Subject: Electric actuator for stations that now use size 32 air cylinders

We build assembly machines. At many stations the stopping position now changes with the product, which an air cylinder can't follow. Please design an electric linear actuator, complete with its motor. We need 800 a year and aim to pay 700 euros each.

The stroke is 50 mm. It pushes and pulls 600 N by turns all day, or lifts 61 kg upright; the full force is needed only at a crawl. With little load it should travel at 100 mm/s. We want steps of 0.05 mm or finer. The load has its own guide, but a free rod must not turn by more than 1 degree either way. Operators will sometimes drive it against its ends at full motor force, and it must survive that.

Retracted, it may be 290 mm long from the mounting face to the tip of the rod thread, and 125 x 90 mm across without its cable. Please stay under 3.5 kg.

It must fit what we have:
- Our machine plates have four M6 holes on 64 x 32 mm, for rear mounting to ISO 15552, size 32 (MF2).
- Other mounts of that standard must fit both ends: four M6 threads on a 32.5 mm square that take a screw 16 mm deep, and a 30 mm pilot.
- The rod thread is M10 x 1.25, 22 mm long, with 10 mm spanner flats.
- The motor has a NEMA 23 face and a 6.35 mm shaft, and runs from the two-phase stepper drives in our cabinets (24 to 75 V DC, 4 A a phase).
- We fit our own magnetic cylinder switches anywhere along the stroke. Drop-in ones are 5 mm wide, slide-in ones 6.2 mm. They trip at 3 mT.

The machines stand indoors, with dust and an occasional splash. We would like IP54.

---

**600 N from a stepper at half torque**

The cabinet drives settle the motor type. An open-loop stepper loses steps if it is overloaded, so I work it at half its holding torque. A trapezoidal screw is cheap and holds a load without power, but at about 40% efficiency a 1.2 N m motor gives only 2π x 1,200 x 0.4 / 4.76 / 2 = 317 N at the travel per turn that I settle on below. It has to be a ball screw.

I take a rolled screw of 9.525 mm with a 3.175 mm lead. Driven 1:1 at 1,500 rpm it moves 79 mm/s, which is too slow. Stepped up 1:2 it moves 6.35 mm a turn, and half torque gives 505 N, which is too weak. Stepped up 1:1.5 by pulleys of 30 and 20 teeth, it moves 4.76 mm a motor turn. That gives 119 mm/s, a full step of 4.76 / 200 = 0.024 mm, and 2π x 1,200 x 0.85 / 4.76 = 1,345 N at stall, or 672 N at half torque. The 1,345 N becomes the load case for every piece in the thrust path.

**No room behind the screw**

A motor in line with the screw needs no belt. But everything from the bearing housing to the rod's tip takes 211 mm, and with a 102 mm motor that makes 313 mm before any coupling. The limit is 290. So the motor stands beside the body, and a belt runs underneath.

The belt is a stock HTD one, 3 mm pitch, 61 teeth, 9 mm wide, at 53.8 mm centres. The motor plate then clears the bearing housing by 1.75 mm and can slide 1 mm each way to tension the belt. One tooth fewer would bring the centres in by 1.5 mm and leave only 0.25 mm to slide inward when a belt is laid on.

The flange's long side lies square to the plane of the two shafts. Turned the other way, the unit would measure 85.7 + 40 = 125.7 mm across, over the limit, and the flange would cover the belt's lid.

**Keeping the rod from turning**

At 600 N the screw tries to turn its nut with 600 x 3.175 / (2π x 0.9) = 337 N mm. A carriage joins nut and rod, and carries three acetal rollers on steel pins. They run in three tracks of the body. At about 15 mm radius each takes 7.5 N, or 17 N at stall. A key sliding in one groove is simpler, but it rubs, and loads the rod sideways. The rollers have 0.12 mm of play in the tracks and 0.08 mm on their pins, which lets the rod twist about 0.4 degrees each way.

The rod's flats are where the user holds it while screwing on a load. Without that, 20 N m would put about 450 N on each roller.

**The thrust path**

Two angular contact bearings, 8 x 22 x 7, a matched pair, take thrust both ways. A shoulder and a threaded ring hold their outer rings, and a self-locking nut the inner ones. At the M8 x 1 root the screw carries 1,345 / 36 = 37 N/mm². The stainless rod is thinnest at the thread relief, 14.5 outside and 12 inside: 1,345 / 52 = 26 N/mm². An acetal bush on the screw's tip steadies it inside the rod, and stays inside at full stroke. A long acetal bush in the front cap guides the rod.

Four M6 bolts at each end hold the stack to the body, at 336 N each. Their heads are tapped M6, so the bolts themselves provide the standard's mounting threads, and a screw can enter 16.5 mm. The flange's screws clamp only 3.5 mm of plate under a reversing load, so they sit on wedge-locking washers. Threads that turn or shake take locking compound.

**Driven against the ends**

A 4 mm polyurethane ring stops the travel at each end. The two leave the rod 51 mm, so tolerances can't eat into the 50 mm. At stall the rear one carries 1,345 / 216 = 6.2 N/mm² and the front one 1,345 / 178 = 7.6 N/mm². I expect about 15% squeeze. A steel guard inside the rear ring stops the nut at 25%.

**Dust, switches and cable**

A lip seal with a wiper closes the rod's exit. Three nitrile gaskets lie in rebates or a recess and are squeezed from 0.5 to 0.4 mm, while the screws clamp metal on metal. A foam strip closes the seam between belt cover and rear cap.

A magnet ring in the carriage trips the switches. They sit in two T-slots with a 5.3 mm mouth, 6.5 mm wide inside. Each slot is opened at one end, and at opposite ends, so a slide-in switch can enter and one slot still has its lips at every point.

One 6 mm cable with eight motor leads and an earth leaves the motor through a grommet. A crimped ferrule behind it takes a pull.

**800 a year at 700 euros**

Die casting suits the housings' shapes. But if four dies cost 20,000 euros each, that adds 100 euros to every unit of the first year. So both housings, both caps and the motor plate are milled from 6061 bar, and their pockets keep radii that a cutter can follow. The body is worth an extrusion die, which is far cheaper and brings the slots, screw ports and rough tracks with it. Only the end faces, bore, tracks, threads and slot ends are machined. Steel is out for these pieces: body, bearing housing and front cap hold about 0.19 litres of metal, so steel would add 1 kg.

The belt cover is laser cut. Rod, carriage, rollers, pins, bushes, bumpers and bearing ring are turned, and the gaskets die cut. The bolts are cold headed, with rolled threads. The flange is milled from mild steel flat bar. Motor, screw, bearings, pulleys, belt, magnets and seal are bought.

**Building it, and changing the belt**

Bearings, ring and rear bumper go into the bearing housing first, then the screw with its nut, the lock nut and the small pulley. Carriage, tip bush, rod and rod end follow. The belt housing is held by two M3 screws and a dowel, so motor and belt can be fitted and tensioned before the long bolts go in. The motor is pulled outward with 70 N while the plate's screws are tightened. The body then slides over the rollers, and the caps close both ends. Belt cover and flange follow.

To change the belt, the unit comes off its machine and the belt cover off the unit. The rear cap stays on, because a recess in it lets the belt pass under the pulley.

**Against the brief**

- Stroke: met, 51 mm of travel from bumper to bumper for the 50 asked.
- 600 N, or 61 kg upright: 672 N by calculation at low speed, less the drag of a ball nut without play, which must be measured before this counts as met. At most 74 N is left to accelerate the 61 kg, so it must start gently. Bearing and ball nut life at 600 N all day must be worked out from their makers' load ratings before release, then tested.
- 100 mm/s: 119 mm/s at 1,500 rpm. The motor's torque at that speed is to be tested.
- Steps: met in one direction, 0.024 mm against 0.05. On reversing, an ordinary ball nut's backlash, which I estimate at up to 0.1 mm, would swallow the first few, so the nut is ordered with balls selected to take up that play. Steps on reversing are to be tested, and the nut's drag measured: beyond 72 x 3.175 / (2π x 0.85) = 43 N mm, the rod would no longer give 600 N.
- Rod twist: met with new rollers, about 0.4 degrees of the 1 allowed. Wear may raise the play from 0.2 to about 0.5 mm before that limit is reached; how soon it does is to be tested.
- Driven against the ends: missed as the belt is tensioned, and to be tested once it is tighter. At stall the belt pulls 1,200 / 14.3 = 84 N, but its two sides together are tensioned with only 70 N, so the slack side hangs loose and might jump. The tension must go well above 84 N; how far, and whether the motor's bearings stand it, has to be worked out before release. So has the blow of rotor and load arriving at speed, which comes on top of the 1,345 N.
- Size: met, 259 mm long and 110 x 80 mm across, within 290 and 125 x 90. The brake's cover must be no wider than the motor and fit the 42 mm from the motor's end to the level of the front cap's face, which is to be checked.
- Mass: 3.0 kg by estimate, without the brake and its cover. Together these must stay under 0.5 kg, which is to be checked once they are chosen.
- Mounting faces, rod thread, motor face and the motor's supply: met. The flange's holes lie on 64 x 32 mm. Both ends have M6 threads on a 32.5 mm square, 16.5 mm deep for the 16 asked, and a 29.9 mm boss for the 30 mm pilot. The rod has M10 x 1.25, 22 mm long, and 10 mm flats; the motor has NEMA 23's 47.14 mm square, a 6.35 mm shaft and two phases of 4 A. The rod's shoulder stands 237 mm from the machine's face, though, where an air cylinder of this stroke on the same flange has 180, so brackets set for one must move by 57 mm.
- Switches: they fit, 5 mm ones through the 5.3 mm mouth and 6.2 mm ones through the 6.5 mm openings. I estimate 5 mT in the slots, where they need 3, to be tested.
- IP54: missed at the motor, whose rear shaft leaves an open gap of 0.5 mm in its bell; that end needs a cover, which must take in the brake. For the cylinder, to be tested. The motor plate's sliding face has no gasket, which is the price of a simple belt adjustment. The plate is laid on a sealing paste that never sets, so that it can still slide. The body's two end faces have neither gasket nor paste yet; if the test shows a leak there, they need one.
- Price: not costed. Milling without dies, one extrusion and stock drive parts serve it, but the whole unit, brake included, must be costed against the 700 euros before release.

Holding an upright load without power is missed: there is no brake, and a ball screw runs backward. An upright load falls when the power goes, unless the machine holds it. Before release the motor must therefore get a spring-applied brake of 1 N m on its rear shaft, over twice the 598 x 4.76 / (2π) = 453 N mm with which 61 kg can turn it. The cabinet must cut the brake's current together with the motor's; its price, leads and mass are still to be worked out. A broken belt would still drop the load, so where people reach under it, the machine must catch it too. The model still lacks the brake with its leads and cover, and the higher belt tension.

design.py (build123d, millimetres) builds the pieces and their assembly, and ends with product, the parts list, where each made piece names the folder of its shop programs. Its other words: bodies: what moves as one, the first standing still; joins: how the copies of a body hold; joints: a tree, each at 0 in the pose drawn; stops: copies that meet at the end of a range; couples: gears, screws, belts and cables; cables: drawn only; order: each copy with the way it comes from, and how far; show: about six seconds of the product at work; stands: false if it is held, hung or bolted down; mounted: what a wall, door or bench holds; in_place: wound, tied or threaded where it sits; carries: the load of its use; yearly: how many are made in a year; spec: the ratings, loads, sizes and flows of such a product; drives: what moves each axis; tools: tool points with their payload; unit: two parts of one bought reducer or screw. Part 1 of 2:

FILE: design.py
"""Electric cylinder, ISO size 32, 50 mm stroke: a stepper beside the body drives a ball screw through a toothed belt."""

from math import asin, cos, degrees, hypot, pi, radians, sin, sqrt, tan

from build123d import *


# ---- Ratings
STROKE = 50
TRAVEL = STROKE + 1  # from bumper to bumper, amid the stroke's tolerance of +2/0
THRUST = 600  # N, the frame's rating
MOTOR_RPM, MOTOR_TORQUE = 1500, 1200  # top speed, and holding torque in N mm
EFFICIENCY = 0.85  # belt, ball screw and rod seal together

# ---- Standard faces
BOLT_SQUARE = 32.5  # ISO 15552 size 32: four M6
PILOT_D = 30  # ISO 15552 size 32: pilot
MOTOR_SQUARE = 47.14  # NEMA 23
MOTOR_PILOT_D, MOTOR_PILOT_H = 38.1, 1.6  # NEMA 23
SHAFT_D, SHAFT_OUT = 6.35, 20.6  # NEMA 23
SHAFT_FLAT, SHAFT_FLAT_L = 5.8, 15

# ---- Shared sizes
PITCH = {3: 0.5, 4: 0.7, 5: 0.8, 6: 1}
CLEARANCE = {3: 3.4, 4: 4.5, 5: 5.5, 6: 6.6}
FINE = 1  # pitch of the fine threads inside
EDGE = 0.4
LEAD_IN = 0.5
THREAD_CHAMFER = 0.7  # to below the root of a 1 mm pitch
TAP_ROOM = 1.5  # a tap goes so far past the screw, and the core so far past the tap
RUNNING = 0.08  # play on plastic, taken off the shaft

# ---- Gaskets: each lies in a rebate or recess, so that the screws clamp metal on metal
GASKET_T, GASKET_GAP, GASKET_W = 0.5, 0.4, 2  # free, squeezed, and the frame's width
GASKET_PLAY, REBATE, REBATE_R = 0.1, 2.6, 1
RECESS_W, RECESS_R = 50.6, 14  # in the motor plate
STRIP_T = 1  # foam between belt cover and rear cap

# ---- Rear flange, ISO 15552 MF2
FLANGE_W, FLANGE_L, FLANGE_T = 45, 80, 10
FLANGE_HOLE_D, FLANGE_HOLES = 7, (32, 64)
FLANGE_SINK_D, FLANGE_SINK = 11, 6.5
FLANGE_SCREW_L, LOW_HEAD_D, LOW_HEAD_H, LOW_HEAD_KEY, LOW_HEAD_SOCKET = 20, 10, 4, 4, 3  # DIN 7984 M6
LOCK_WASHER = (10.8, 6.5, 1.8)  # DIN 25201 wedge-locking pair, M6: outside, bore, thickness

# ---- Caps and bearing housing
CAP_W, CAP_R = 46.5, 2
CROSS_W, RELIEF = 19, 5  # the cross that stands between the bolt heads
RELIEF_R = (BOLT_SQUARE - CROSS_W) / 2
REAR_CAP_T, REAR_SPIGOT = 8, 3
BELT_PASS_D, BELT_PASS = 28, 3  # a new belt passes under the screw pulley with the rear cap in place
FRONT_CAP_T, BOSS_D, BOSS_H = 29, 29.9, 13
BLOCK_T = 29.4
SPIGOT_H, BLOCK_SPIGOT = 2.5, 3  # into the body, and into the belt housing

# ---- Knurled bolts
HEAD_D, HEAD_H, KNURLS, KNURL_DEPTH = 13, 4.8, 32, 0.3
SLEEVE_D, SLEEVE_HOLE = 9, 9.2
SLEEVE_L, SLEEVE_CONE = 12.5, 2.6  # the cone takes the rear bolts past the belt's edge
SOCKET_AF, SOCKET_DEPTH = 6.1, 3.5
BOLT_TAPPED, BOLT_DRILLED = 16.5, 18  # ISO 15552 size 32: BG is 16 at least, at both ends
FRONT_BOLT_L, REAR_BOLT_L, BOLT_THREAD_L = 36, 74, 15
FRONT_SINK, REAR_SINK = 16, 13  # for the sleeves, in front cap and belt housing

# ---- Body
BODY_W, BODY_L = 44.5, 92
FACE_W, FACE_R, VALLEY_R = 27, 3, 0.8  # the flat between two corner lobes
LOBE_D = BODY_W - BOLT_SQUARE
BODY_BORE = 29  # bored through, and centres both spigots
SPIGOT_D = BODY_BORE - 0.06
TRACK_W, TRACK_FLOOR, TRACK_R = 10, 17.6, 0.5  # broached
TRACK_ANGLES = (270, 30, 150)
BODY_TAPPED = 15
SLOT_PITCH, SLOT_MOUTH, SLOT_W, SLOT_LIP, SLOT_DEPTH = 12, 5.3, 6.5, 1.4, 4.4  # T-slots for cylinder switches; a drop-in one of 5 passes the mouth
WINDOW_L, WINDOW_DEPTH = 32, 2.4  # the lips are milled off so far, to let a slide-in switch of 6.2 in
WINDOWS = ((SLOT_PITCH / 2, 0), (-SLOT_PITCH / 2, BODY_L))  # at opposite ends, so that one groove has lips at every point of the stroke

# ---- Belt drive, HTD 3M
BELT_PITCH, BELT_TEETH, BELT_W = 3, 61, 9
BELT_LAND, BELT_BACK, BELT_TOOTH_H, BELT_TOOTH_W = 0.38, 0.85, 1.15, 1.7  # land and back from the pitch line
MOTOR_TEETH, SCREW_TEETH = 30, 20
CENTRES, BELT_UP = 53.8, 16.5  # the belt's middle above the cover face
GROOVE_H, GROOVE_D, TOOTH_TIP_R = 1.28, 1.82, 0.3  # HTD 3M groove
MOTOR_FACE, MOTOR_HUB_D, MOTOR_HUB_L = 11, 20, 10
SCREW_FACE, SCREW_HUB_D, SCREW_HUB_L = 10, 14, 7
SET_ANGLES = (0, 90)  # the first set screw bears on the shaft's flat
SET_M3_L, SET_M4_L = 4, 6
RIM_D, RIM_T = 22, 0.8

# ---- Belt housing, cover and motor plate
HOUSING_L, HOUSING_W, HOUSING_T, HOUSING_R = 106.4, 47.6, 29.4, 2
HOUSING_X = (HOUSING_W - HOUSING_L) / 2
HOUSING_WALL = 3.5
CHANNEL_W = 31
ROOM_L, ROOM_W, ROOM_R = 44.4, 41.4, 4.5  # round the motor pulley and the plate screws' washers
OPENING_D, TAKE_UP = 32, 1  # the motor slides so far each way
PLATE_SCREWS = (33, 32)
PLATE_WASHER = (9, 4.3, 0.8)  # ISO 7089 M4: outside, bore, thickness
HOUSING_SCREWS = [(-4, 17.4), (-4, -17.4)]  # M3, hold the belt housing to the bearing housing
HOUSING_SINK_D, HOUSING_TAPPED, HOUSING_DRILLED = 6, 8, 9
DOWEL_X, DOWEL_D, DOWEL_L, DOWEL_OUT, DOWEL_PRESS = 18.2, 3, 8, 2.5, 0.02  # clocks the two housings
DOWEL_REAMED, DOWEL_PILOT, DOWEL_DRILLED = 6.5, 2.8, 7.5  # in the bearing housing
DOWEL_HOLE, DOWEL_HOLE_DEPTH, DOWEL_LEAD_IN = 3.1, 3.5, 0.3  # in the belt housing
COVER_L, COVER_T = 58.7, 3
COVER_X = HOUSING_X - HOUSING_L / 2 + COVER_L / 2
COVER_SCREWS = (50, 38)
COVER_TAPPED, COVER_DRILLED = 8, 9
PLUG_X, PLUG_Z, PLUG_HOLE, PLUG_D, PLUG_H = -30.4, 14.9, 6.4, 8.4, 1.4
PLATE_W, PLATE_T, PLATE_R = 57.6, 6.4, 1.5
PLATE_SEAT_D = MOTOR_PILOT_D + 0.1
LABEL_W, LABEL_H, LABEL_T, LABEL_X, LABEL_Z = 37, 25, 0.15, -62.2, 14.4

# ---- Screw bearings
JOURNAL_D, BEARING_D, BEARING_W = 8, 22, 7
BEARING_SHOULDER, SHOULDER_D, NUT_ROOM_D = 3.4, 19.5, 23
RETAINER_THREAD, RETAINER_H, RETAINER_NOSE, RETAINER_BORE = 24, 8, 2.4, 10.5
GUARD_D, GUARD_H = 12.6, 3  # keeps the rear bumper off the screw, and stops the nut once that is squeezed by a quarter
WASHER_ROOM_D, WASHER_ROOM = 14.6, 2
RETAINER_NOSE_D, PIN_HOLE_D, PIN_HOLE_DEPTH, PIN_CIRCLE = 21.5, 2, 3, 19.5
WASHER_D, WASHER_T = 14, 1.2
LOCK_NUT_AF, LOCK_NUT_HEX, LOCK_NUT_H = 13, 5.5, 8  # DIN 985 M8 x 1

# ---- Bumpers of polyurethane, 95 Shore A, which the stalled motor squeezes by about 15%
BUMPER_D, BUMPER_PRESS, BUMPER_T, REAR_BUMPER_BORE, FRONT_BUMPER_BORE = 26, 0.4, 4, 14, 20

# ---- Ball screw
SCREW_D, LEAD, BALL_D, BALL_CIRCLE = 9.525, 3.175, 1.5, 9.7
DRIVE_D, DRIVE_FLAT = 6, 5.5
TIP_D, TIP_BUSH_H, TIP_INSIDE = 5, 8, 1.2  # the bush is still so far inside the rod at full stroke
CLIP_GROOVE_D, CLIP_D, CLIP_T = 4, 9, 0.7  # DIN 6799
HOLD_AF, HOLD_L = 7, 6  # flats beyond the nut's travel, by which the screw is held while its lock nut is tightened
NUT_D, NUT_BODY, NUT_NOSE, NUT_BORE = 22, 19, 6.4, 9.9
NUT_AF, NUT_FLATS_L = 19, 11
CIRCUITS, CIRCUIT_BALLS, BALL_STEP = (0.5, 2, 3.5), 15, 20  # each circuit starts so many turns up the track
RETURN_D = 5

# ---- Carriage
CARRIAGE_D, CARRIAGE_L, CARRIAGE_THREAD, CARRIAGE_BORE = 26, 27, 16, 10.5
NOSE_D, NOSE_L = 25.4, 9
NUT_TAPPED, ROD_TAPPED = 8, 9.5
MAGNET_Z, MAGNET_W, MAGNET_BORE = 2, 4, 22  # gives about 5 mT in the switch grooves, where a switch needs 3
ROLLER_PLAY = 0.12  # twice what the acetal grows when damp and warm; keeps the rod's twist within 0.4 degrees each way
ROLLER_Z, ROLLER_D, ROLLER_W, ROLLER_SEAT, ROLLER_PAD_D = 12.8, TRACK_W - ROLLER_PLAY, 4.5, 12.5, 11
ROLLER_BORE, ROLLER_SINK_D, ROLLER_SINK, ROLLER_FLOAT = 5, 6.4, 1.2, 0.1
PIN_D, PIN_PRESS, PIN_L, PIN_HEAD_D, PIN_HEAD_H = 4, 0.03, 6, 6, 1
PIN_JOURNAL_D, PIN_JOURNAL_L = ROLLER_BORE - RUNNING, ROLLER_W - ROLLER_SINK + 2 * ROLLER_FLOAT

# ---- Rod and its guide
BUSH_BORE, ROD_OUT, ROD_CHAMFER = 18, 19.2, 0.8
ROD_D = BUSH_BORE - RUNNING
ROD_BORE, ROD_STUB, ROD_END_THREAD, ROD_END_IN = 12, 8, 14, 16
TUBE_BORE, ROD_PILOT, ROD_REAMED, ROD_DRILLED = 10, 11.8, 54, 56  # the tip bush runs in a reamed bore
UNDERCUT, UNDERCUT_DEPTH = 2, 0.75  # thread reliefs
COLLAR_D, COLLAR_H, CONE_H, NECK_D, NECK_H = 16.2, 0.3, 1.5, 13, 5  # the cone carries on the rod's chamfer
FLATS_AF, FLATS_ANGLE = 10, -30  # ISO 15552 size 32: SW; the rod is held here while a load is screwed on, which spares the rollers
STUD_D, STUD_PITCH, STUD_L, STUD_ROOT = 10, 1.25, 22, 8.2  # ISO 15552 size 32: M10 x 1.25
JAM_AF, JAM_H, JAM_UP, JAM_ANGLE = 17, 5, 2, 35
BUSH_D, BUSH_PRESS, BUSH_L, BUSH_TAPER = 22, 0.08, 25, 1
BUSH_FREE_BORE = BUSH_BORE + 0.1  # pressing it in closes the bore by so much
BARB_D, BARB_Z, BARB_L, BARB_PLAY = 22.7, 2.1, 2.3, 0.1  # holds the bush in the cap
CAP_POCKET = 9
LAND_D, LAND_H, SEAL_D, SEAL_W, MOUTH_D = 18.6, 1.2, 24, 5, 21
TIP_BUSH_D = ROD_BORE - 0.2

# ---- Motor
MOTOR_D, MOTOR_L, REAR_SHAFT = 57, 102, 20
MOTOR_FLANGE_W, MOTOR_FLANGE_T, MOTOR_FLANGE_R = 57.2, 5, 3
NOTCH_W, NOTCH_PITCH, NOTCH_H, NOTCH_IN = 10, 16, 1, 3
BELL_T, TIE_CIRCLE, TIE_ANGLE = 8, 49.6, 65
SPRING_WASHER_D, SPRING_WASHER_T = 9.2, 1.2  # DIN 127 B, M5
STATOR_D, STATOR_Z, STATOR_L, STATOR_BORE = 55, 14, 63, 30.2
YOKE_AF, POLES, POLE_W, POLE_TEETH, SHOE_D, SHOE_GAP = 43.6, 8, 6, 6, 34.4, 1.5
INSULATOR_T, COIL_T = 1, 3.7
ROTOR_D, ROTOR_TEETH, ROTOR_TOOTH_H, TOOTH_GAP, ROTOR_SEAT_D = 30, 50, 0.8, 1.1, 8
STACKS, STACK_L, STACK_GAP, CUP_H, DISC_D, DISC_T = 3, 20, 1.5, 9.5, 24, 4
MOTOR_BEARING_D, MOTOR_BEARING_W, MOTOR_BEARING_Z = 19, 7, (3, 88)
WAVE_T, BOARD_Z, BOARD_T, TERMINAL_X, TERMINAL_T = 0.8, 82.5, 1.2, 17, 4
CABLE_D = 6
CABLE_Z, CABLE_ANGLE, GROMMET_D = 87, 200, 8
GROMMET_SEAT = sqrt((STATOR_D / 2) ** 2 - 5 ** 2) - 0.05  # the radius at which its inner flange meets the shell
FERRULE_D, FERRULE_L, FERRULE_RIM_D, FERRULE_RIM_T = 7.4, 2.5, 9, 0.6
EARTH_R, EARTH_ANGLE, EARTH_Z, EARTH_BOSS_D, EARTH_SCREW_L = 17, CABLE_ANGLE + 70, 95, 7, 5  # M3, inside the rear bell
LUG_D, LUG_T, LUG_L, LUG_BARREL_D, LUG_BARREL_L, EARTH_LEAD_D = 6, 0.6, 7.5, 2.2, 3.5, 1.2

# ---- Heights above the mounting face
Z_REAR_CAP = FLANGE_T
Z_HOUSING = Z_REAR_CAP + REAR_CAP_T
Z_PLATE = Z_HOUSING + HOUSING_T
Z_BLOCK = Z_PLATE
Z_BODY = Z_BLOCK + BLOCK_T
Z_FRONT_CAP = Z_BODY + BODY_L
Z_MOTOR = Z_PLATE + PLATE_T
Z_BELT = Z_HOUSING + BELT_UP
Z_BEARINGS = Z_BLOCK + BEARING_SHOULDER
Z_RETAINER = Z_BEARINGS + 2 * BEARING_W
Z_REAR_BUMPER = Z_RETAINER + RETAINER_H
Z_NUT = Z_REAR_BUMPER + BUMPER_T
Z_CARRIAGE = Z_NUT + NUT_BODY
Z_ROD = Z_CARRIAGE + CARRIAGE_L
Z_ROD_END = Z_FRONT_CAP + FRONT_CAP_T + BOSS_H + ROD_OUT
ROD_L = Z_ROD_END - Z_ROD
SHOULDER_H = COLLAR_H + CONE_H + NECK_H
Z_TIP = Z_ROD_END + SHOULDER_H + STUD_L
Z_TIP_BUSH = Z_ROD - ROD_STUB + STROKE + TIP_INSIDE
PULLEY_END = SCREW_FACE / 2 + RIM_T
Z_SCREW = Z_BELT - PULLEY_END - SCREW_HUB_L

# ---- Heights in the pieces
SEAT_TOP = Z_RETAINER - Z_BLOCK
BUMPER_SEAT = Z_REAR_BUMPER - Z_BLOCK
THREAD_END = SEAT_TOP + TAP_ROOM
BUSH_TOP = CAP_POCKET + BUSH_L
SEAL_Z = BUSH_TOP + LAND_H
BARB_GROOVE_D, BARB_GROOVE = BARB_D + 2 * BARB_PLAY, (CAP_POCKET + BARB_Z - BARB_PLAY, CAP_POCKET + BARB_Z + BARB_L + BARB_PLAY)
ROD_END_TAPPED = ROD_L - ROD_END_IN - TAP_ROOM
MOTOR_SET_Z = (MOTOR_FACE + MOTOR_HUB_L) / 2
SCREW_SET_Z = -PULLEY_END - SCREW_HUB_L / 2
SCREW_SHOULDER = Z_RETAINER + WASHER_T - Z_SCREW
SCREW_TOP = Z_TIP_BUSH - Z_SCREW
LOCK_THREAD = (Z_BELT + PULLEY_END - Z_SCREW, Z_BEARINGS + 0.5 - Z_SCREW)
CLIP_Z = SCREW_TOP + TIP_BUSH_H + 0.1
TRACK_START = Z_NUT + 1.5 - Z_SCREW  # here the ball track crosses +x

BASE = (Align.CENTER, Align.CENTER, Align.MIN)
CUT = Mode.SUBTRACT
POINT = tan(radians(31))  # height of a 118 degree drill point for each mm of radius


def grid(w, h, x=0):
    """Four places on a rectangle."""
    return [(x + i * w / 2, j * h / 2) for i, j in ((1, 1), (-1, 1), (-1, -1), (1, -1))]


def polar(r, angle):
    return r * cos(radians(angle)), r * sin(radians(angle))


def radial(r, angle, z):
    """A place at radius r whose z axis points outward."""
    return Rot(0, 0, angle) * Pos(r, 0, z) * Rot(0, 90, 0)


BOLTS = grid(BOLT_SQUARE, BOLT_SQUARE)
HOUSING_LAND = (HOUSING_L - 2 * REBATE, HOUSING_W - 2 * REBATE, REBATE_R)
BLOCK_LAND = (CAP_W - 2 * REBATE, CAP_W - 2 * REBATE, REBATE_R)
PIN_HOLES = [polar(PIN_CIRCLE / 2, a) for a in (0, 180)]
MOTOR_HOLES = grid(MOTOR_SQUARE, MOTOR_SQUARE)
TIES = [polar(TIE_CIRCLE / 2, TIE_ANGLE + 90 * k) for k in range(4)]


def pitch_r(teeth):
    return teeth * BELT_PITCH / (2 * pi)


def pulley_d(teeth):
    return 2 * (pitch_r(teeth) - BELT_LAND)


BELT_SLANT = degrees(asin((pitch_r(MOTOR_TEETH) - pitch_r(SCREW_TEETH)) / CENTRES))
BELT_SPAN = CENTRES * cos(radians(BELT_SLANT))
BELT_START = 90 - BELT_SLANT  # where the far span leaves the screw pulley; a groove lies there
MOTOR_PULLEY_TURN = BELT_START + degrees((-BELT_SPAN % BELT_PITCH) / pitch_r(MOTOR_TEETH))


# ---- Sketches and cutters that several pieces use
def half_section(*points):
    """Half the section of a round piece, through points (diameter, z)."""
    with BuildSketch(Plane.XZ) as section:
        Polygon(*[(d / 2, z) for d, z in points], align=None)
    return section.sketch


def slab(w, h, r, z=0, x=0):
    with BuildSketch(Plane.XY.offset(z)) as outline:
        with Locations((x, 0)):
            RectangleRounded(w, h, r)
    return outline.sketch


def discs(d, places=((0, 0),), z=0):
    with BuildSketch(Plane.XY.offset(z)) as circles:
        with Locations(*places):
            Circle(d / 2)
    return circles.sketch


def hexagon(af, z=0):
    with BuildSketch(Plane.XY.offset(z)) as outline:
        RegularPolygon(af / 2, 6, major_radius=False)
    return outline.sketch


def reliefs(z):
    """The four corners that are sunk for the bolt heads."""
    with BuildSketch(Plane.XY.offset(z)) as corners:
        with Locations(*grid(CROSS_W + CAP_W, CROSS_W + CAP_W)):
            RectangleRounded(CAP_W, CAP_W, RELIEF_R)
    return corners.sketch


def tapped_hole(d, tapped, drilled):
    """A blind thread from z = 0 upward."""
    core = d - PITCH[d]
    with BuildPart() as hole:
        revolve(half_section((0, 0), (d, 0), (d, tapped), (core, tapped), (core, drilled), (0, drilled + core / 2 * POINT)))
    return hole.part


def dowel_hole(d, depth):
    """A blind hole from z = 0 upward, with a lead-in."""
    with BuildPart() as hole:
        revolve(half_section((0, 0), (d + 2 * DOWEL_LEAD_IN, 0), (d, DOWEL_LEAD_IN), (d, depth), (0, depth + d / 2 * POINT)))
    return hole.part


def through_hole(d, length, lead_in=LEAD_IN):
    """A bore from z = 0 upward with both mouths chamfered."""
    mouth = d + 2 * lead_in
    with BuildPart() as hole:
        revolve(half_section((0, 0), (mouth, 0), (d, lead_in), (d, length - lead_in), (mouth, length), (0, length)))
    return hole.part


def rims(part, *heights):
    """The outer edges of the level faces at these heights."""
    return [e for z in heights for f in part.faces().filter_by(Plane.XY) if abs(f.center().Z - z) < 1e-6 for e in f.outer_wire().edges()]


def sleeve(d, bore, h):
    with BuildPart() as ring:
        revolve(half_section((bore, 0), (d, 0), (d, h), (bore, h)))
    return ring.part


# ---- Fixed pieces of the cylinder
def make_rear_flange():
    with BuildPart() as flange:
        Box(FLANGE_W, FLANGE_L, FLANGE_T, align=BASE)
        chamfer(rims(flange, 0, FLANGE_T), EDGE)
        add(through_hole(PILOT_D, FLANGE_T), mode=CUT)
        extrude(discs(FLANGE_HOLE_D, grid(*FLANGE_HOLES)), FLANGE_T, mode=CUT)
        extrude(discs(CLEARANCE[6], BOLTS), FLANGE_T, mode=CUT)
        extrude(discs(FLANGE_SINK_D, BOLTS), FLANGE_SINK, mode=CUT)
    return flange.part


def make_rear_cap():
    with BuildPart() as cap:
        extrude(slab(CAP_W, CAP_W, CAP_R), REAR_CAP_T)
        chamfer(rims(cap, REAR_CAP_T), EDGE)
        extrude(reliefs(0), RELIEF, mode=CUT)
        extrude(discs(BOSS_D), -REAR_SPIGOT)  # centres the flange
        chamfer(rims(cap, -REAR_SPIGOT), LEAD_IN)
        extrude(discs(SLEEVE_HOLE, BOLTS), REAR_CAP_T, mode=CUT)
        extrude(discs(BELT_PASS_D, z=REAR_CAP_T), -BELT_PASS, mode=CUT)
    return cap.part


def belt_room():
    """The pocket in which belt and pulleys run."""
    with BuildSketch() as room:
        with Locations((-CENTRES, 0)):
            RectangleRounded(ROOM_L, ROOM_W, ROOM_R)
        with Locations((-CENTRES / 2, 0)):
            SlotCenterToCenter(CENTRES, CHANNEL_W)
    return room.sketch


def make_belt_housing():
    with BuildPart() as housing:
        extrude(slab(HOUSING_L, HOUSING_W, HOUSING_R, GASKET_GAP, HOUSING_X), HOUSING_T - GASKET_GAP)
        chamfer(rims(housing, GASKET_GAP, HOUSING_T), EDGE)
        extrude(slab(*HOUSING_LAND, x=HOUSING_X), GASKET_GAP)
        extrude(belt_room(), HOUSING_T - HOUSING_WALL, mode=CUT)
        add(through_hole(PILOT_D, HOUSING_T), mode=CUT)
        with BuildSketch():  # the motor pulley's opening and the slots that tension the belt
            with Locations((-CENTRES, 0)):
                SlotCenterToCenter(2 * TAKE_UP, OPENING_D)
            with Locations(*grid(*PLATE_SCREWS, -CENTRES)):
                SlotCenterToCenter(2 * TAKE_UP, CLEARANCE[4])
        extrude(amount=HOUSING_T, mode=CUT)
        extrude(discs(CLEARANCE[6], BOLTS), HOUSING_T, mode=CUT)
        extrude(discs(SLEEVE_HOLE, BOLTS), REAR_SINK, mode=CUT)
        extrude(discs(CLEARANCE[3], HOUSING_SCREWS), HOUSING_T, mode=CUT)
        extrude(discs(HOUSING_SINK_D, HOUSING_SCREWS), HOUSING_T - HOUSING_WALL, mode=CUT)
        with Locations(Location((DOWEL_X, 0, HOUSING_T), (180, 0, 0))):
            add(dowel_hole(DOWEL_HOLE, DOWEL_HOLE_DEPTH), mode=CUT)
        with Locations(*grid(*COVER_SCREWS, COVER_X)):
            add(tapped_hole(3, COVER_TAPPED, COVER_DRILLED), mode=CUT)
        with BuildSketch(Plane.XZ):  # a tension gauge reaches the belt here
            with Locations((PLUG_X, PLUG_Z)):
                Circle(PLUG_HOLE / 2)
        extrude(amount=HOUSING_W, mode=CUT)
    return housing.part


def make_belt_cover():
    with BuildPart() as cover:
        extrude(slab(COVER_L, HOUSING_W, HOUSING_R), COVER_T)
        extrude(discs(CLEARANCE[3], grid(*COVER_SCREWS)), COVER_T, mode=CUT)
    return cover.part


def make_motor_plate():
    with BuildPart() as plate:
        extrude(slab(PLATE_W, PLATE_W, PLATE_R), PLATE_T)
        chamfer(rims(plate, 0, PLATE_T), EDGE)
        extrude(slab(RECESS_W, RECESS_W, RECESS_R, PLATE_T), -GASKET_GAP, mode=CUT)
        add(through_hole(PLATE_SEAT_D, PLATE_T - GASKET_GAP, EDGE), mode=CUT)
        extrude(discs(5, MOTOR_HOLES), PLATE_T, mode=CUT)
        extrude(discs(4, grid(*PLATE_SCREWS)), PLATE_T, mode=CUT)
    return plate.part


def make_bearing_housing():
    top, core = BLOCK_T + SPIGOT_H, RETAINER_THREAD - FINE
    with BuildPart() as block:
        extrude(slab(CAP_W, CAP_W, CAP_R, GASKET_GAP), BLOCK_T - GASKET_GAP)
        chamfer(rims(block, GASKET_GAP, BLOCK_T), EDGE)
        extrude(slab(*BLOCK_LAND), GASKET_GAP)
        extrude(discs(SPIGOT_D, z=BLOCK_T), SPIGOT_H)
        extrude(discs(BOSS_D), -BLOCK_SPIGOT)
        chamfer(rims(block, -BLOCK_SPIGOT, top), LEAD_IN)
        revolve(half_section(  # room for the lock nut's socket, shoulder, bearing seat, retainer thread and bumper seat
            (0, -BLOCK_SPIGOT), (NUT_ROOM_D, -BLOCK_SPIGOT), (NUT_ROOM_D, 0), (SHOULDER_D, 0), (SHOULDER_D, BEARING_SHOULDER), (BEARING_D, BEARING_SHOULDER),
            (BEARING_D, SEAT_TOP - LEAD_IN), (core, SEAT_TOP), (core, THREAD_END), (RETAINER_THREAD, THREAD_END), (RETAINER_THREAD, BUMPER_SEAT),
            (BUMPER_D, BUMPER_SEAT), (BUMPER_D, top - LEAD_IN), (BUMPER_D + 2 * LEAD_IN, top), (0, top)), mode=CUT)
        extrude(discs(CLEARANCE[6], BOLTS), BLOCK_T, mode=CUT)
        with Locations(*HOUSING_SCREWS):
            add(tapped_hole(3, HOUSING_TAPPED, HOUSING_DRILLED), mode=CUT)
        with Locations((DOWEL_X, 0)):
            add(dowel_hole(DOWEL_PILOT, DOWEL_DRILLED), mode=CUT)
            Cylinder((DOWEL_D - DOWEL_PRESS) / 2, DOWEL_REAMED, align=BASE, mode=CUT)
    return block.part


def tracks(stock=0):
    with BuildSketch() as star:
        for angle in TRACK_ANGLES:
            with Locations(polar((TRACK_FLOOR - stock) / 2, angle)):
                RectangleRounded(TRACK_FLOOR - stock, TRACK_W - 2 * stock, TRACK_R, rotation=angle)
    return star.sketch


def body_section(stock=0):
    """Four flats between corner lobes, three roller tracks, four screw ports and two switch grooves; the extrusion has stock in bore and tracks."""
    with BuildSketch() as section:
        RectangleRounded(BODY_W, FACE_W, FACE_R)
        RectangleRounded(FACE_W, BODY_W, FACE_R)
        Rectangle(BOLT_SQUARE, BOLT_SQUARE)
        with Locations(*BOLTS):
            Circle(LOBE_D / 2)
        valleys = [v for v in section.vertices() if FACE_W / 2 - FACE_R + 0.1 < min(abs(v.X), abs(v.Y)) < FACE_W / 2]
        fillet(valleys, VALLEY_R)
        Circle(BODY_BORE / 2 - stock, mode=CUT)
        add(tracks(stock), mode=CUT)
        with Locations(*BOLTS):
            Circle((6 - PITCH[6]) / 2, mode=CUT)
        with Locations((-SLOT_PITCH / 2, BODY_W / 2), (SLOT_PITCH / 2, BODY_W / 2)):
            Rectangle(SLOT_MOUTH, 2 * SLOT_DEPTH, mode=CUT)
            with Locations((0, -(SLOT_LIP + SLOT_DEPTH) / 2)):
                RectangleRounded(SLOT_W, SLOT_DEPTH - SLOT_LIP, TRACK_R, mode=CUT)
    return section.sketch


def make_body():
    with BuildPart() as body:
        extrude(body_section(), BODY_L)
        for end, way in ((0, 1), (BODY_L, -1)):
            revolve(half_section((0, end), (BODY_BORE + 2 * LEAD_IN, end), (BODY_BORE - 2 * LEAD_IN, end + way * 2 * LEAD_IN), (0, end + way * 2 * LEAD_IN)), mode=CUT)
            extrude(discs(6, BOLTS, end), way * BODY_TAPPED, mode=CUT)
        with BuildSketch(Plane.XZ.offset(-BODY_W / 2)):
            with Locations(*WINDOWS):
                SlotCenterToCenter(2 * WINDOW_L, SLOT_W, rotation=90)
        extrude(amount=WINDOW_DEPTH, mode=CUT)
    return body.part


def make_front_cap():
    top = FRONT_CAP_T + BOSS_H
    with BuildPart() as cap:
        extrude(slab(CAP_W, CAP_W, CAP_R), FRONT_CAP_T)
        chamfer(rims(cap, 0), EDGE)
        extrude(reliefs(FRONT_CAP_T), -RELIEF, mode=CUT)
        extrude(discs(BOSS_D, z=FRONT_CAP_T), BOSS_H)
        extrude(discs(SPIGOT_D), -SPIGOT_H)
        chamfer(rims(cap, -SPIGOT_H, top), LEAD_IN)
        revolve(half_section(  # bumper pocket, bush seat and seal groove
            (0, -SPIGOT_H), (BUMPER_D + 2 * LEAD_IN, -SPIGOT_H), (BUMPER_D, LEAD_IN - SPIGOT_H), (BUMPER_D, CAP_POCKET),
            (BUSH_D + 2 * EDGE, CAP_POCKET), (BUSH_D, CAP_POCKET + EDGE), (BUSH_D, BUSH_TOP), (LAND_D, BUSH_TOP), (LAND_D, SEAL_Z),
            (SEAL_D, SEAL_Z), (SEAL_D, SEAL_Z + SEAL_W), (MOUTH_D, SEAL_Z + SEAL_W), (MOUTH_D, top - LEAD_IN), (MOUTH_D + 2 * LEAD_IN, top), (0, top)), mode=CUT)
        extrude(discs(BARB_GROOVE_D, z=BARB_GROOVE[0]), BARB_GROOVE[1] - BARB_GROOVE[0], mode=CUT)
        extrude(discs(CLEARANCE[6], BOLTS), FRONT_CAP_T, mode=CUT)
        extrude(discs(SLEEVE_HOLE, BOLTS, FRONT_CAP_T - RELIEF), -FRONT_SINK, mode=CUT)
    return cap.part


def knurled_bolt(length):
    """An M6 bolt whose head and sleeve are tapped M6 for the mounts, behind a hexagon socket."""
    tooth = pi * HEAD_D / KNURLS
    with BuildPart() as bolt:
        revolve(half_section(
            (0, -length), (6 - 2 * THREAD_CHAMFER, -length), (6, THREAD_CHAMFER - length), (6, -SLEEVE_L - SLEEVE_CONE), (SLEEVE_D, -SLEEVE_L),
            (SLEEVE_D, 0), (HEAD_D - 2 * EDGE, 0), (HEAD_D, EDGE), (HEAD_D, HEAD_H - EDGE), (HEAD_D - 2 * EDGE, HEAD_H), (0, HEAD_H)))
        with BuildSketch():
            with PolarLocations(HEAD_D / 2, KNURLS):
                Polygon((-KNURL_DEPTH, 0), (KNURL_DEPTH, -tooth / 2), (KNURL_DEPTH, tooth / 2), align=None)
        extrude(amount=HEAD_H, mode=CUT)
        with Locations(Location((0, 0, HEAD_H), (180, 0, 0))):
            add(tapped_hole(6, BOLT_TAPPED, BOLT_DRILLED), mode=CUT)
        extrude(hexagon(SOCKET_AF, HEAD_H), -SOCKET_DEPTH, mode=CUT)
    return bolt.part


def make_front_bolt():
    return knurled_bolt(FRONT_BOLT_L)


def make_rear_bolt():
    return knurled_bolt(REAR_BOLT_L)


def make_retainer():
    """Clamps the bearings' outer rings and backs the rear bumper, inside which its guard stands; a pin spanner turns it."""
    d, root = RETAINER_THREAD, RETAINER_THREAD - 2 * THREAD_CHAMFER
    with BuildPart() as ring:
        revolve(half_section(
            (WASHER_ROOM_D + 2 * EDGE, 0), (RETAINER_NOSE_D, 0), (RETAINER_NOSE_D, RETAINER_NOSE), (root, RETAINER_NOSE), (d, RETAINER_NOSE + THREAD_CHAMFER),
            (d, RETAINER_H - THREAD_CHAMFER), (root, RETAINER_H), (GUARD_D, RETAINER_H), (GUARD_D, RETAINER_H + GUARD_H), (RETAINER_BORE, RETAINER_H + GUARD_H),
            (RETAINER_BORE, WASHER_ROOM), (WASHER_ROOM_D, WASHER_ROOM), (WASHER_ROOM_D, EDGE)))
        extrude(discs(PIN_HOLE_D, PIN_HOLES, RETAINER_H), -PIN_HOLE_DEPTH, mode=CUT)
    return ring.part


def make_rod_bush():
    """As it is turned, before it is pressed in."""
    d, bore = BUSH_D + BUSH_PRESS, BUSH_FREE_BORE
    with BuildPart() as bush:
        revolve(half_section(
            (bore + 2 * EDGE, 0), (d, 0), (d, BARB_Z), (BARB_D, BARB_Z), (BARB_D, BARB_Z + EDGE), (d, BARB_Z + BARB_L),
            (d, BUSH_L - BUSH_TAPER), (d - 2 * EDGE, BUSH_L), (bore, BUSH_L), (bore, EDGE)))
    return bush.part


def make_rear_bumper():
    return sleeve(BUMPER_D + BUMPER_PRESS, REAR_BUMPER_BORE, BUMPER_T)


def make_front_bumper():
    return sleeve(BUMPER_D + BUMPER_PRESS, FRONT_BUMPER_BORE, BUMPER_T)


def frame_gasket(w, h, r, inner):
    """A frame whose window lies so far outside a rounded rectangle."""
    outer = inner + GASKET_W
    with BuildPart() as gasket:
        extrude(slab(w + 2 * outer, h + 2 * outer, r + outer), GASKET_T)
        extrude(slab(w + 2 * inner, h + 2 * inner, r + inner), GASKET_T, mode=CUT)
    return gasket.part


def make_housing_gasket():
    return frame_gasket(*BLOCK_LAND, GASKET_PLAY)


def make_motor_gasket():
    return frame_gasket(RECESS_W, RECESS_W, RECESS_R, -GASKET_PLAY - GASKET_W)


def make_cover_gasket():
    return frame_gasket(*HOUSING_LAND, GASKET_PLAY)


def make_seam_strip():
    with BuildPart() as strip:
        Box(STRIP_T, HOUSING_LAND[1], COVER_T, align=BASE)
    return strip.part


# ---- Pieces that slide
def make_carriage():
    """From below: the ball nut's thread, a web for the roller pins, the rod's thread; the nose enters the front cap and meets its bumper."""
    d, thread, top = CARRIAGE_D, CARRIAGE_THREAD, CARRIAGE_L
    core, web, step = thread - FINE, (NUT_TAPPED + TAP_ROOM, top - ROD_TAPPED - TAP_ROOM), (d - NOSE_D) / 2
    with BuildPart() as carriage:
        revolve(half_section(
            (thread, 0), (d - 2 * LEAD_IN, 0), (d, LEAD_IN), (d, MAGNET_Z), (MAGNET_BORE, MAGNET_Z),
            (MAGNET_BORE, MAGNET_Z + MAGNET_W), (d, MAGNET_Z + MAGNET_W), (d, top - NOSE_L - step), (NOSE_D, top - NOSE_L),
            (NOSE_D, top - EDGE), (NOSE_D - 2 * EDGE, top), (thread, top), (thread, top - ROD_TAPPED), (core, top - ROD_TAPPED), (core, web[1]),
            (CARRIAGE_BORE, web[1]), (CARRIAGE_BORE, web[0]), (core, web[0]), (core, NUT_TAPPED), (thread, NUT_TAPPED)))
        for angle in TRACK_ANGLES:
            with Locations(radial(ROLLER_SEAT, angle, ROLLER_Z)):
                Cylinder(ROLLER_PAD_D / 2, 2, align=BASE, mode=CUT)
                Cylinder(PIN_D / 2, 2 * ROLLER_SEAT - CARRIAGE_BORE + 2, mode=CUT)
    return carriage.part


def make_roller():
    with BuildPart() as roller:
        Cylinder(ROLLER_D / 2, ROLLER_W, align=BASE)
        chamfer(rims(roller, 0, ROLLER_W), LEAD_IN)
        extrude(discs(ROLLER_BORE), ROLLER_W, mode=CUT)
        extrude(discs(ROLLER_SINK_D, z=ROLLER_W), -ROLLER_SINK, mode=CUT)
    return roller.part


def make_roller_pin():
    """z = 0 is the shoulder that stops on the carriage."""
    with BuildPart() as pin:
        extrude(discs(PIN_D + PIN_PRESS), -PIN_L)
        chamfer(rims(pin, -PIN_L), EDGE)
        extrude(discs(PIN_JOURNAL_D), PIN_JOURNAL_L)
        extrude(discs(PIN_HEAD_D, z=PIN_JOURNAL_L), PIN_HEAD_H)
    return pin.part


def make_rod():
    """z = 0 is the shoulder that seats on the carriage."""
    stub, thread = CARRIAGE_THREAD, ROD_END_THREAD
    neck, tapped = stub - 2 * UNDERCUT_DEPTH, ROD_END_TAPPED
    with BuildPart() as rod:
        revolve(half_section(
            (ROD_BORE + 2 * EDGE, -ROD_STUB), (stub - 2 * THREAD_CHAMFER, -ROD_STUB), (stub, THREAD_CHAMFER - ROD_STUB), (stub, -UNDERCUT), (neck, -UNDERCUT), (neck, 0),
            (ROD_D, 0), (ROD_D, ROD_L - ROD_CHAMFER), (ROD_D - 2 * ROD_CHAMFER, ROD_L), (thread, ROD_L), (thread, tapped), (thread - FINE, tapped),
            (thread - FINE, tapped - TAP_ROOM), (TUBE_BORE, tapped - TAP_ROOM), (TUBE_BORE, ROD_DRILLED + (ROD_PILOT - TUBE_BORE) / 2 * POINT),
            (ROD_PILOT, ROD_DRILLED), (ROD_PILOT, ROD_REAMED), (ROD_BORE, ROD_REAMED), (ROD_BORE, EDGE - ROD_STUB)))
    return rod.part


def make_rod_end():
    """z = 0 is the collar's face on the rod."""
    inner, top = ROD_END_THREAD, SHOULDER_H + STUD_L
    neck = inner - 2 * UNDERCUT_DEPTH
    with BuildPart() as end:
        revolve(half_section(
            (0, -ROD_END_IN), (inner - 2 * THREAD_CHAMFER, -ROD_END_IN), (inner, THREAD_CHAMFER - ROD_END_IN), (inner, -UNDERCUT), (neck, -UNDERCUT), (neck, 0),
            (COLLAR_D, 0), (COLLAR_D, COLLAR_H), (NECK_D, COLLAR_H + CONE_H), (NECK_D, SHOULDER_H), (STUD_ROOT, SHOULDER_H),
            (STUD_ROOT, SHOULDER_H + UNDERCUT), (STUD_D, SHOULDER_H + UNDERCUT), (STUD_D, top - (STUD_D - STUD_ROOT) / 2), (STUD_ROOT, top), (0, top)))
        with BuildSketch(Plane.XY.offset(SHOULDER_H)):
            with Locations((FLATS_AF, 0), (-FLATS_AF, 0)):
                Rectangle(FLATS_AF, COLLAR_D)
        extrude(amount=-NECK_H, mode=CUT)
    return end.part


def make_tip_bush():
    with BuildPart() as bush:
        Cylinder(TIP_BUSH_D / 2, TIP_BUSH_H, align=BASE)
        chamfer(rims(bush, 0, TIP_BUSH_H), LEAD_IN)
        extrude(discs(TIP_D), TIP_BUSH_H, mode=CUT)
    return bush.part


# ---- Belt drive, of stock pulleys and belt; z = 0 is the belt's middle
def pulley_section(teeth, z):
    r = pulley_d(teeth) / 2
    with BuildSketch(Plane.XY.offset(z)) as section:
        Circle(r)
        with PolarLocations(r - GROOVE_H + GROOVE_D / 2, teeth):
            Circle(GROOVE_D / 2, mode=CUT)
        fillet([v for v in section.vertices() if abs(hypot(v.X, v.Y) - r) < 1e-4], TOOTH_TIP_R)
    return section.sketch


def make_motor_pulley():
    top = MOTOR_FACE / 2 + MOTOR_HUB_L
    with BuildPart() as pulley:
        extrude(pulley_section(MOTOR_TEETH, -MOTOR_FACE / 2), MOTOR_FACE)
        extrude(discs(MOTOR_HUB_D, z=top), -MOTOR_HUB_L)
        chamfer(rims(pulley, top), LEAD_IN)
        with Locations((0, 0, top)):
            CounterSinkHole(SHAFT_D / 2, SHAFT_D / 2 + EDGE, counter_sink_angle=90)
        with Locations(*[radial(0, a, MOTOR_SET_Z) for a in SET_ANGLES]):
            Cylinder(4 / 2, MOTOR_HUB_D, align=BASE, mode=CUT)  # M4
    return pulley.part


def make_screw_pulley():
    """Its two rims guide the belt."""
    end = -PULLEY_END - SCREW_HUB_L
    with BuildPart() as pulley:
        extrude(pulley_section(SCREW_TEETH, -SCREW_FACE / 2), SCREW_FACE)
        extrude(discs(RIM_D, z=PULLEY_END), -RIM_T)
        extrude(discs(RIM_D, z=-PULLEY_END), RIM_T)
        extrude(discs(SCREW_HUB_D, z=end), SCREW_HUB_L)
        chamfer(rims(pulley, end), LEAD_IN)
        with Locations((0, 0, end)):
            add(through_hole(DRIVE_D, PULLEY_END - end, EDGE), mode=CUT)
        with Locations(*[radial(0, a, SCREW_SET_Z) for a in SET_ANGLES]):
            Cylinder(3 / 2, SCREW_HUB_D, align=BASE, mode=CUT)  # M3
    return pulley.part


def belt_line(offset):
    """The loop that lies so far outside the belt's pitch line."""
    small, large = pitch_r(SCREW_TEETH) + offset, pitch_r(MOTOR_TEETH) + offset
    near, far = (Vector(polar(small, a)) for a in (-BELT_START, BELT_START))
    motor_near, motor_far = (Vector(-CENTRES, 0) + Vector(polar(large, a)) for a in (-BELT_START, BELT_START))
    with BuildLine() as loop:
        Line(far, motor_far)
        ThreePointArc(motor_far, (-CENTRES - large, 0), motor_near)
        Line(motor_near, near)
        ThreePointArc(near, (small, 0), far)
    return loop.wire()


def make_belt():
    pitch_line = belt_line(0)
    with BuildPart() as belt:
        with BuildSketch(Plane.XY.offset(-BELT_W / 2)):
            add(Face(belt_line(BELT_BACK), [belt_line(-BELT_LAND)]))
            for k in range(BELT_TEETH):
                inward = pitch_line.tangent_at(k / BELT_TEETH).rotate(Axis.Z, 90)
                with Locations(pitch_line.position_at(k / BELT_TEETH) + inward * (BELT_LAND + BELT_TOOTH_H - BELT_TOOTH_W / 2)):
                    Circle(BELT_TOOTH_W / 2)
        extrude(amount=BELT_W)
    return belt.part


# ---- Ball screw, bought with machined ends; z = 0 is its drive end
def ball_track():
    """One right-hand turn of the track, from +x at z = 0."""
    with BuildPart() as turn:
        with BuildSketch(Plane.XZ):
            with Locations((BALL_CIRCLE / 2, 0)):
                Circle(BALL_D / 2 + 0.04)
        sweep(path=Edge.make_helix(LEAD, LEAD, BALL_CIRCLE / 2), is_frenet=True)
    return turn.part


def make_ball_screw():
    drive, journal, tip, end = DRIVE_D - 0.02, JOURNAL_D, TIP_D - RUNNING, CLIP_Z + 2.5
    track = ball_track()
    with BuildPart() as screw:
        revolve(half_section(
            (0, 0), (drive - 2 * EDGE, 0), (drive, EDGE), (drive, LOCK_THREAD[0]), (journal - 0.6, LOCK_THREAD[0]), (journal, LOCK_THREAD[0] + 0.3),
            (journal, SCREW_SHOULDER), (SCREW_D, SCREW_SHOULDER), (SCREW_D, SCREW_TOP), (tip, SCREW_TOP), (tip, CLIP_Z), (CLIP_GROOVE_D, CLIP_Z),
            (CLIP_GROOVE_D, CLIP_Z + CLIP_T + 0.05), (tip, CLIP_Z + CLIP_T + 0.05), (tip, end - EDGE), (tip - 2 * EDGE, end), (0, end)))
        with Locations((DRIVE_FLAT, 0, 0)):
            Box(DRIVE_D, DRIVE_D, SCREW_HUB_L, align=BASE, mode=CUT)
        with Locations((0, HOLD_AF, SCREW_TOP - HOLD_L), (0, -HOLD_AF, SCREW_TOP - HOLD_L)):
            Box(SCREW_D, HOLD_AF, HOLD_L, align=BASE, mode=CUT)
        for k in range(-3, int((SCREW_TOP - TRACK_START) / LEAD) + 1):
            with Locations((0, 0, TRACK_START + k * LEAD)):
                add(track, mode=CUT, clean=False)
    return screw.part


def on_track(turns, r):
    """A place in the nut, so many turns along the track."""
    return radial(r, BELT_START + 360 * turns, TRACK_START + Z_SCREW - Z_NUT + turns * LEAD)


def return_places():
    """Each insert lifts its circuit's balls back over one land of the screw."""
    return [Pos(0, 0, LEAD / 2) * on_track(turns, NUT_BORE / 2 + 1) for turns in CIRCUITS]


def make_ball_return():
    with BuildPart() as insert:
        Cylinder(RETURN_D / 2, (NUT_D - NUT_BORE) / 2 - 1.5, align=BASE)
        Cylinder(BALL_D / 2 + 0.1, RETURN_D, rotation=(90, 0, 35), mode=CUT)
    return insert.part


def make_ball_nut():
    """With its three circuits of balls; z = 0 is the face that meets the rear bumper."""
    top = NUT_BODY + NUT_NOSE
    with BuildPart() as nut:
        revolve(half_section(
            (NUT_BORE, 0), (NUT_D - 2 * EDGE, 0), (NUT_D, EDGE), (NUT_D, NUT_BODY - EDGE), (NUT_D - 2 * EDGE, NUT_BODY), (CARRIAGE_THREAD, NUT_BODY),
            (CARRIAGE_THREAD, top - 0.6), (CARRIAGE_THREAD - 1.2, top), (NUT_BORE, top)))
        with Locations((NUT_AF, 0, NUT_BODY - NUT_FLATS_L), (-NUT_AF, 0, NUT_BODY - NUT_FLATS_L)):
            Box(NUT_AF, NUT_D, NUT_FLATS_L, align=BASE, mode=CUT)
        with Locations(*return_places()):
            Cylinder(RETURN_D / 2, NUT_D, align=BASE, mode=CUT)
        with Locations(*[on_track(turns + (k + 2) * BALL_STEP / 360, BALL_CIRCLE / 2) for turns in CIRCUITS for k in range(CIRCUIT_BALLS)]):
            Sphere(BALL_D / 2)
    return nut.part


# ---- Motor, bought whole; z = 0 is its mounting face and the drive end points down
def make_front_bell():
    low = MOTOR_BEARING_Z[0]
    with BuildPart() as bell:
        extrude(slab(MOTOR_FLANGE_W, MOTOR_FLANGE_W, MOTOR_FLANGE_R), MOTOR_FLANGE_T)
        chamfer(rims(bell, 0, MOTOR_FLANGE_T), 0.3)
        with PolarLocations(MOTOR_FLANGE_W / 2, 4):
            with Locations((0, -NOTCH_PITCH / 2), (0, NOTCH_PITCH / 2)):
                Box(2 * NOTCH_IN, NOTCH_W, NOTCH_H, align=BASE, mode=CUT)
        extrude(discs(MOTOR_PILOT_D), -MOTOR_PILOT_H)
        with Locations((0, 0, MOTOR_FLANGE_T)):
            add(sleeve(STATOR_D, YOKE_AF, 3))
            add(sleeve(MOTOR_BEARING_D + 6, MOTOR_BEARING_D, low + MOTOR_BEARING_W - MOTOR_FLANGE_T))
        extrude(discs(MOTOR_BEARING_D, z=low), MOTOR_BEARING_W, mode=CUT)
        extrude(discs(12), low, both=True, mode=CUT)
        extrude(discs(5.2, MOTOR_HOLES), MOTOR_FLANGE_T, mode=CUT)
        extrude(discs(3, TIES, 1), STATOR_Z, mode=CUT)
    return bell.part


def make_motor_shell():
    with BuildPart() as shell:
        extrude(discs(MOTOR_D, z=MOTOR_FLANGE_T), MOTOR_L - BELL_T - MOTOR_FLANGE_T)
        extrude(discs(STATOR_D), MOTOR_L, mode=CUT)
        with Locations(radial(0, CABLE_ANGLE, CABLE_Z)):
            Cylinder(GROMMET_D / 2, MOTOR_D, align=BASE, mode=CUT)
    return shell.part


def make_rear_bell():
    low, seat = MOTOR_L - BELL_T, MOTOR_BEARING_Z[1]
    with BuildPart() as bell:
        revolve(half_section(
            (MOTOR_BEARING_D, seat), (MOTOR_BEARING_D + 6, seat), (MOTOR_BEARING_D + 6, low + 4), (YOKE_AF, low + 4), (YOKE_AF, low - 1.5), (STATOR_D, low - 1.5),
            (STATOR_D, low), (MOTOR_D, low), (MOTOR_D, MOTOR_L - 0.6), (MOTOR_D - 1.2, MOTOR_L), (SHAFT_D + 1, MOTOR_L),
            (SHAFT_D + 1, seat + MOTOR_BEARING_W + 2), (14, seat + MOTOR_BEARING_W + 2), (14, seat + MOTOR_BEARING_W + WAVE_T), (MOTOR_BEARING_D, seat + MOTOR_BEARING_W + WAVE_T)))
        extrude(discs(CLEARANCE[3], TIES), MOTOR_L, mode=CUT)
        with Locations((*polar(EARTH_R, EARTH_ANGLE), EARTH_Z)):
            Cylinder(EARTH_BOSS_D / 2, MOTOR_L - EARTH_Z, align=BASE)
            Cylinder(3 / 2, EARTH_SCREW_L + LEAD_IN, align=BASE, mode=CUT)
    return bell.part

def make_stator():
    step = 360 / ROTOR_TEETH
    with BuildPart() as stator:
        with BuildSketch():
            Circle(STATOR_D / 2)
            add(octagon(YOKE_AF), mode=CUT)
            Circle(SHOE_D / 2)
            with PolarLocations(SHOE_D / 2, POLES, 180 / POLES):
                Rectangle(SHOE_D - STATOR_BORE + 2, SHOE_GAP, mode=CUT)
            with PolarLocations(YOKE_AF / 4, POLES):
                Rectangle(YOKE_AF / 2, POLE_W)
            Circle(STATOR_BORE / 2, mode=CUT)
            with PolarLocations(0, POLES):
                with PolarLocations(STATOR_BORE / 2, POLE_TEETH - 1, -step * (POLE_TEETH - 2) / 2, step * (POLE_TEETH - 1)):
                    Rectangle(2 * ROTOR_TOOTH_H, TOOTH_GAP, mode=CUT)
            with PolarLocations(TIE_CIRCLE / 2, 4):
                Circle(3.2 / 2, mode=CUT)
        extrude(amount=STATOR_L)
    return stator.part


def octagon(af):
    with BuildSketch() as outline:
        RegularPolygon(af / 2, POLES, major_radius=False, rotation=180 / POLES)
    return outline.sketch


def make_insulator():
    height = INSULATOR_T + COIL_T + 0.8
    with BuildPart() as insulator:
        extrude(octagon(YOKE_AF + 2 * INSULATOR_T), height)
        extrude(octagon(YOKE_AF), height, mode=CUT)
        with PolarLocations((SHOE_D + YOKE_AF) / 4, POLES):
            Box((YOKE_AF - SHOE_D) / 2, POLE_W, INSULATOR_T, align=BASE)
        with PolarLocations(SHOE_D / 2 - 0.4, POLES):
            Box(0.8, 11, height, align=BASE)
    return insulator.part


def make_coil():
    """Lies round a pole that points along z."""
    length = STATOR_L + 2 * INSULATOR_T
    with BuildPart() as coil:
        with BuildSketch():
            RectangleRounded(length + 2 * COIL_T, POLE_W + 2 * COIL_T, COIL_T + 1)
            Rectangle(length, POLE_W, mode=CUT)
        extrude(amount=(YOKE_AF - SHOE_D) / 2 - 0.2)
    return coil.part


def make_rotor_cup():
    with BuildPart() as cup:
        with BuildSketch():
            Circle(ROTOR_D / 2)
            with PolarLocations(ROTOR_D / 2, ROTOR_TEETH):
                Rectangle(2 * ROTOR_TOOTH_H, TOOTH_GAP, mode=CUT)
            Circle(ROTOR_SEAT_D / 2, mode=CUT)
        extrude(amount=CUP_H)
        extrude(discs(DISC_D, z=(STACK_L - DISC_T) / 2), DISC_T, mode=CUT)
    return cup.part


def make_rotor_magnet():
    return sleeve(DISC_D, ROTOR_SEAT_D, DISC_T)


def make_motor_shaft():
    d, end, low, high = SHAFT_D - 0.01, MOTOR_L + REAR_SHAFT, MOTOR_BEARING_Z[0] + MOTOR_BEARING_W, MOTOR_BEARING_Z[1]
    with BuildPart() as shaft:
        revolve(half_section(
            (0, -SHAFT_OUT), (d - 2 * EDGE, -SHAFT_OUT), (d, EDGE - SHAFT_OUT), (d, low), (ROTOR_SEAT_D, low), (ROTOR_SEAT_D, high), (d, high),
            (d, end - EDGE), (d - 2 * EDGE, end), (0, end)))
        with Locations((SHAFT_FLAT, 0, -SHAFT_OUT)):
            Box(SHAFT_D, SHAFT_D, SHAFT_FLAT_L, align=BASE, mode=CUT)
    return shaft.part


def make_lead_board():
    """The coils' ends are soldered to it; the cable leaves toward +x."""
    with BuildPart() as board:
        with BuildSketch():
            Circle(YOKE_AF / 2 + 1)
            Circle(ROTOR_D / 2 - 1, mode=CUT)
            with Locations((YOKE_AF / 2, 0)):
                Rectangle(YOKE_AF - 10, YOKE_AF, mode=Mode.INTERSECT)
        extrude(amount=BOARD_T)
    return board.part


def make_lead_terminal():
    """Eight ways, one for each lead of the cable."""
    with BuildPart() as terminal:
        Box(TERMINAL_T, 17, 6.4, align=BASE)
        with Locations((0, 0, 5)):
            with GridLocations(0, 2, 1, 8):
                Box(2, 1.2, 2, align=BASE, mode=CUT)
    return terminal.part


def make_grommet():
    inside, outside = GROMMET_SEAT, MOTOR_D / 2
    with BuildPart() as grommet:
        revolve(half_section(
            (CABLE_D, inside - 1.5), (10, inside - 1.5), (10, inside), (GROMMET_D, inside), (GROMMET_D, outside), (11, outside), (11, outside + 1.5),
            (8, outside + 4), (CABLE_D, outside + 4)))
    return grommet.part


def make_cable_ferrule():
    """Crimped on jacket and shield behind the grommet, where it takes a pull on the cable."""
    end = GROMMET_SEAT - 1.5
    with BuildPart() as ferrule:
        revolve(half_section(
            (CABLE_D, end - FERRULE_L), (FERRULE_D, end - FERRULE_L), (FERRULE_D, end - FERRULE_RIM_T), (FERRULE_RIM_D, end - FERRULE_RIM_T), (FERRULE_RIM_D, end), (CABLE_D, end)))
    return ferrule.part


def make_earth_lug():
    """A ring terminal whose barrel points along +y."""
    with BuildPart() as lug:
        extrude(discs(LUG_D), LUG_T)
        with Locations((0, LUG_L / 2)):
            Box(LUG_BARREL_D / 2, LUG_L, LUG_T, align=BASE)
        extrude(discs(CLEARANCE[3]), LUG_T, mode=CUT)
        with BuildSketch(Plane.XZ.offset(-LUG_L)):
            with Locations((0, LUG_BARREL_D / 2 - 0.1)):
                Circle(LUG_BARREL_D / 2)
        extrude(amount=LUG_BARREL_L)
    return lug.part


def pan_screw(length):
    """M3, with a cross recess."""
    with BuildPart() as screw:
        extrude(discs(5.6), 2.4)
        fillet(rims(screw, 2.4), 1.3)
        extrude(discs(3), -length)
        with Locations((0, 0, 1)):
            Box(3, 0.7, 2, align=BASE, mode=CUT)
            Box(0.7, 3, 2, align=BASE, mode=CUT)
    return screw.part


def make_wave_washer():
    d, strip = MOTOR_BEARING_D - 0.4, 0.2
    with BuildPart() as washer:
        with BuildSketch(Plane.XZ):
            with BuildLine():
                under = ThreePointArc((-d / 2, 0), (0, WAVE_T - strip), (d / 2, 0))
                over = ThreePointArc((-d / 2, strip), (0, WAVE_T), (d / 2, strip))
                Line(under @ 0, over @ 0)
                Line(under @ 1, over @ 1)
            make_face()
        extrude(amount=d, both=True)
        add(sleeve(d - 0.1, 15, 2 * WAVE_T), mode=Mode.INTERSECT)
    return washer.part


# ---- Standard parts
def inner_ring(bore, d, w):
    ball = 0.28 * (d - bore)
    with BuildPart() as ring:
        add(sleeve((bore + d) / 2 - 0.65 * ball, bore, w))
        with Locations((0, 0, w / 2)):
            Torus((bore + d) / 4, ball / 2 + 0.02, mode=CUT)
    return ring.part


def outer_ring(bore, d, w, balls, angular=False):
    """With its balls; an angular contact ring lacks its lower shoulder."""
    ball = 0.28 * (d - bore)
    with BuildPart() as ring:
        add(sleeve(d, (bore + d) / 2 + 0.65 * ball, w))
        chamfer(rims(ring, 0, w), 0.3)
        if angular:
            extrude(discs((bore + d) / 2 + 0.9 * ball), 0.45 * w, mode=CUT)
        with Locations((0, 0, w / 2)):
            with PolarLocations((bore + d) / 4, balls):
                Sphere(ball / 2, rotation=(0, 90, 0))
    return ring.part


def socket_screw(d, length, head_d, key):
    with BuildPart() as screw:
        extrude(discs(head_d), d)
        extrude(discs(d), -length)
        chamfer(rims(screw, d), d / 12)
        chamfer(rims(screw, -length), d / 10)
        extrude(hexagon(key, d), -0.55 * d, mode=CUT)
    return screw.part


def make_flange_screw():
    """Its low head and the lock washer together stay below the mounting face."""
    with BuildPart() as screw:
        extrude(discs(LOW_HEAD_D), LOW_HEAD_H)
        extrude(discs(6), -FLANGE_SCREW_L)
        chamfer(rims(screw, LOW_HEAD_H, -FLANGE_SCREW_L), LEAD_IN)
        extrude(hexagon(LOW_HEAD_KEY, LOW_HEAD_H), -LOW_HEAD_SOCKET, mode=CUT)
    return screw.part


def set_screw(d, length, key):
    with BuildPart() as screw:
        extrude(discs(d), -length)
        chamfer(rims(screw, -length), 0.12 * d)
        extrude(hexagon(key), -0.39 * length, mode=CUT)
    return screw.part


def button_screw(d, length, key):
    """ISO 7380."""
    r, top = 0.95 * d, 0.55 * d
    crown, rim = (0.385 * d, top), (r, 0.12 * d)
    with BuildPart() as screw:
        with BuildSketch(Plane.XZ):
            with BuildLine():
                Polyline(crown, (0, top), (0, -length), (0.38 * d, -length), (d / 2, 0.12 * d - length), (d / 2, 0), (r, 0), rim)
                RadiusArc(rim, crown, -1.07 * d)
            make_face()
        revolve()
        extrude(hexagon(key, top), -0.36 * d, mode=CUT)
    return screw.part
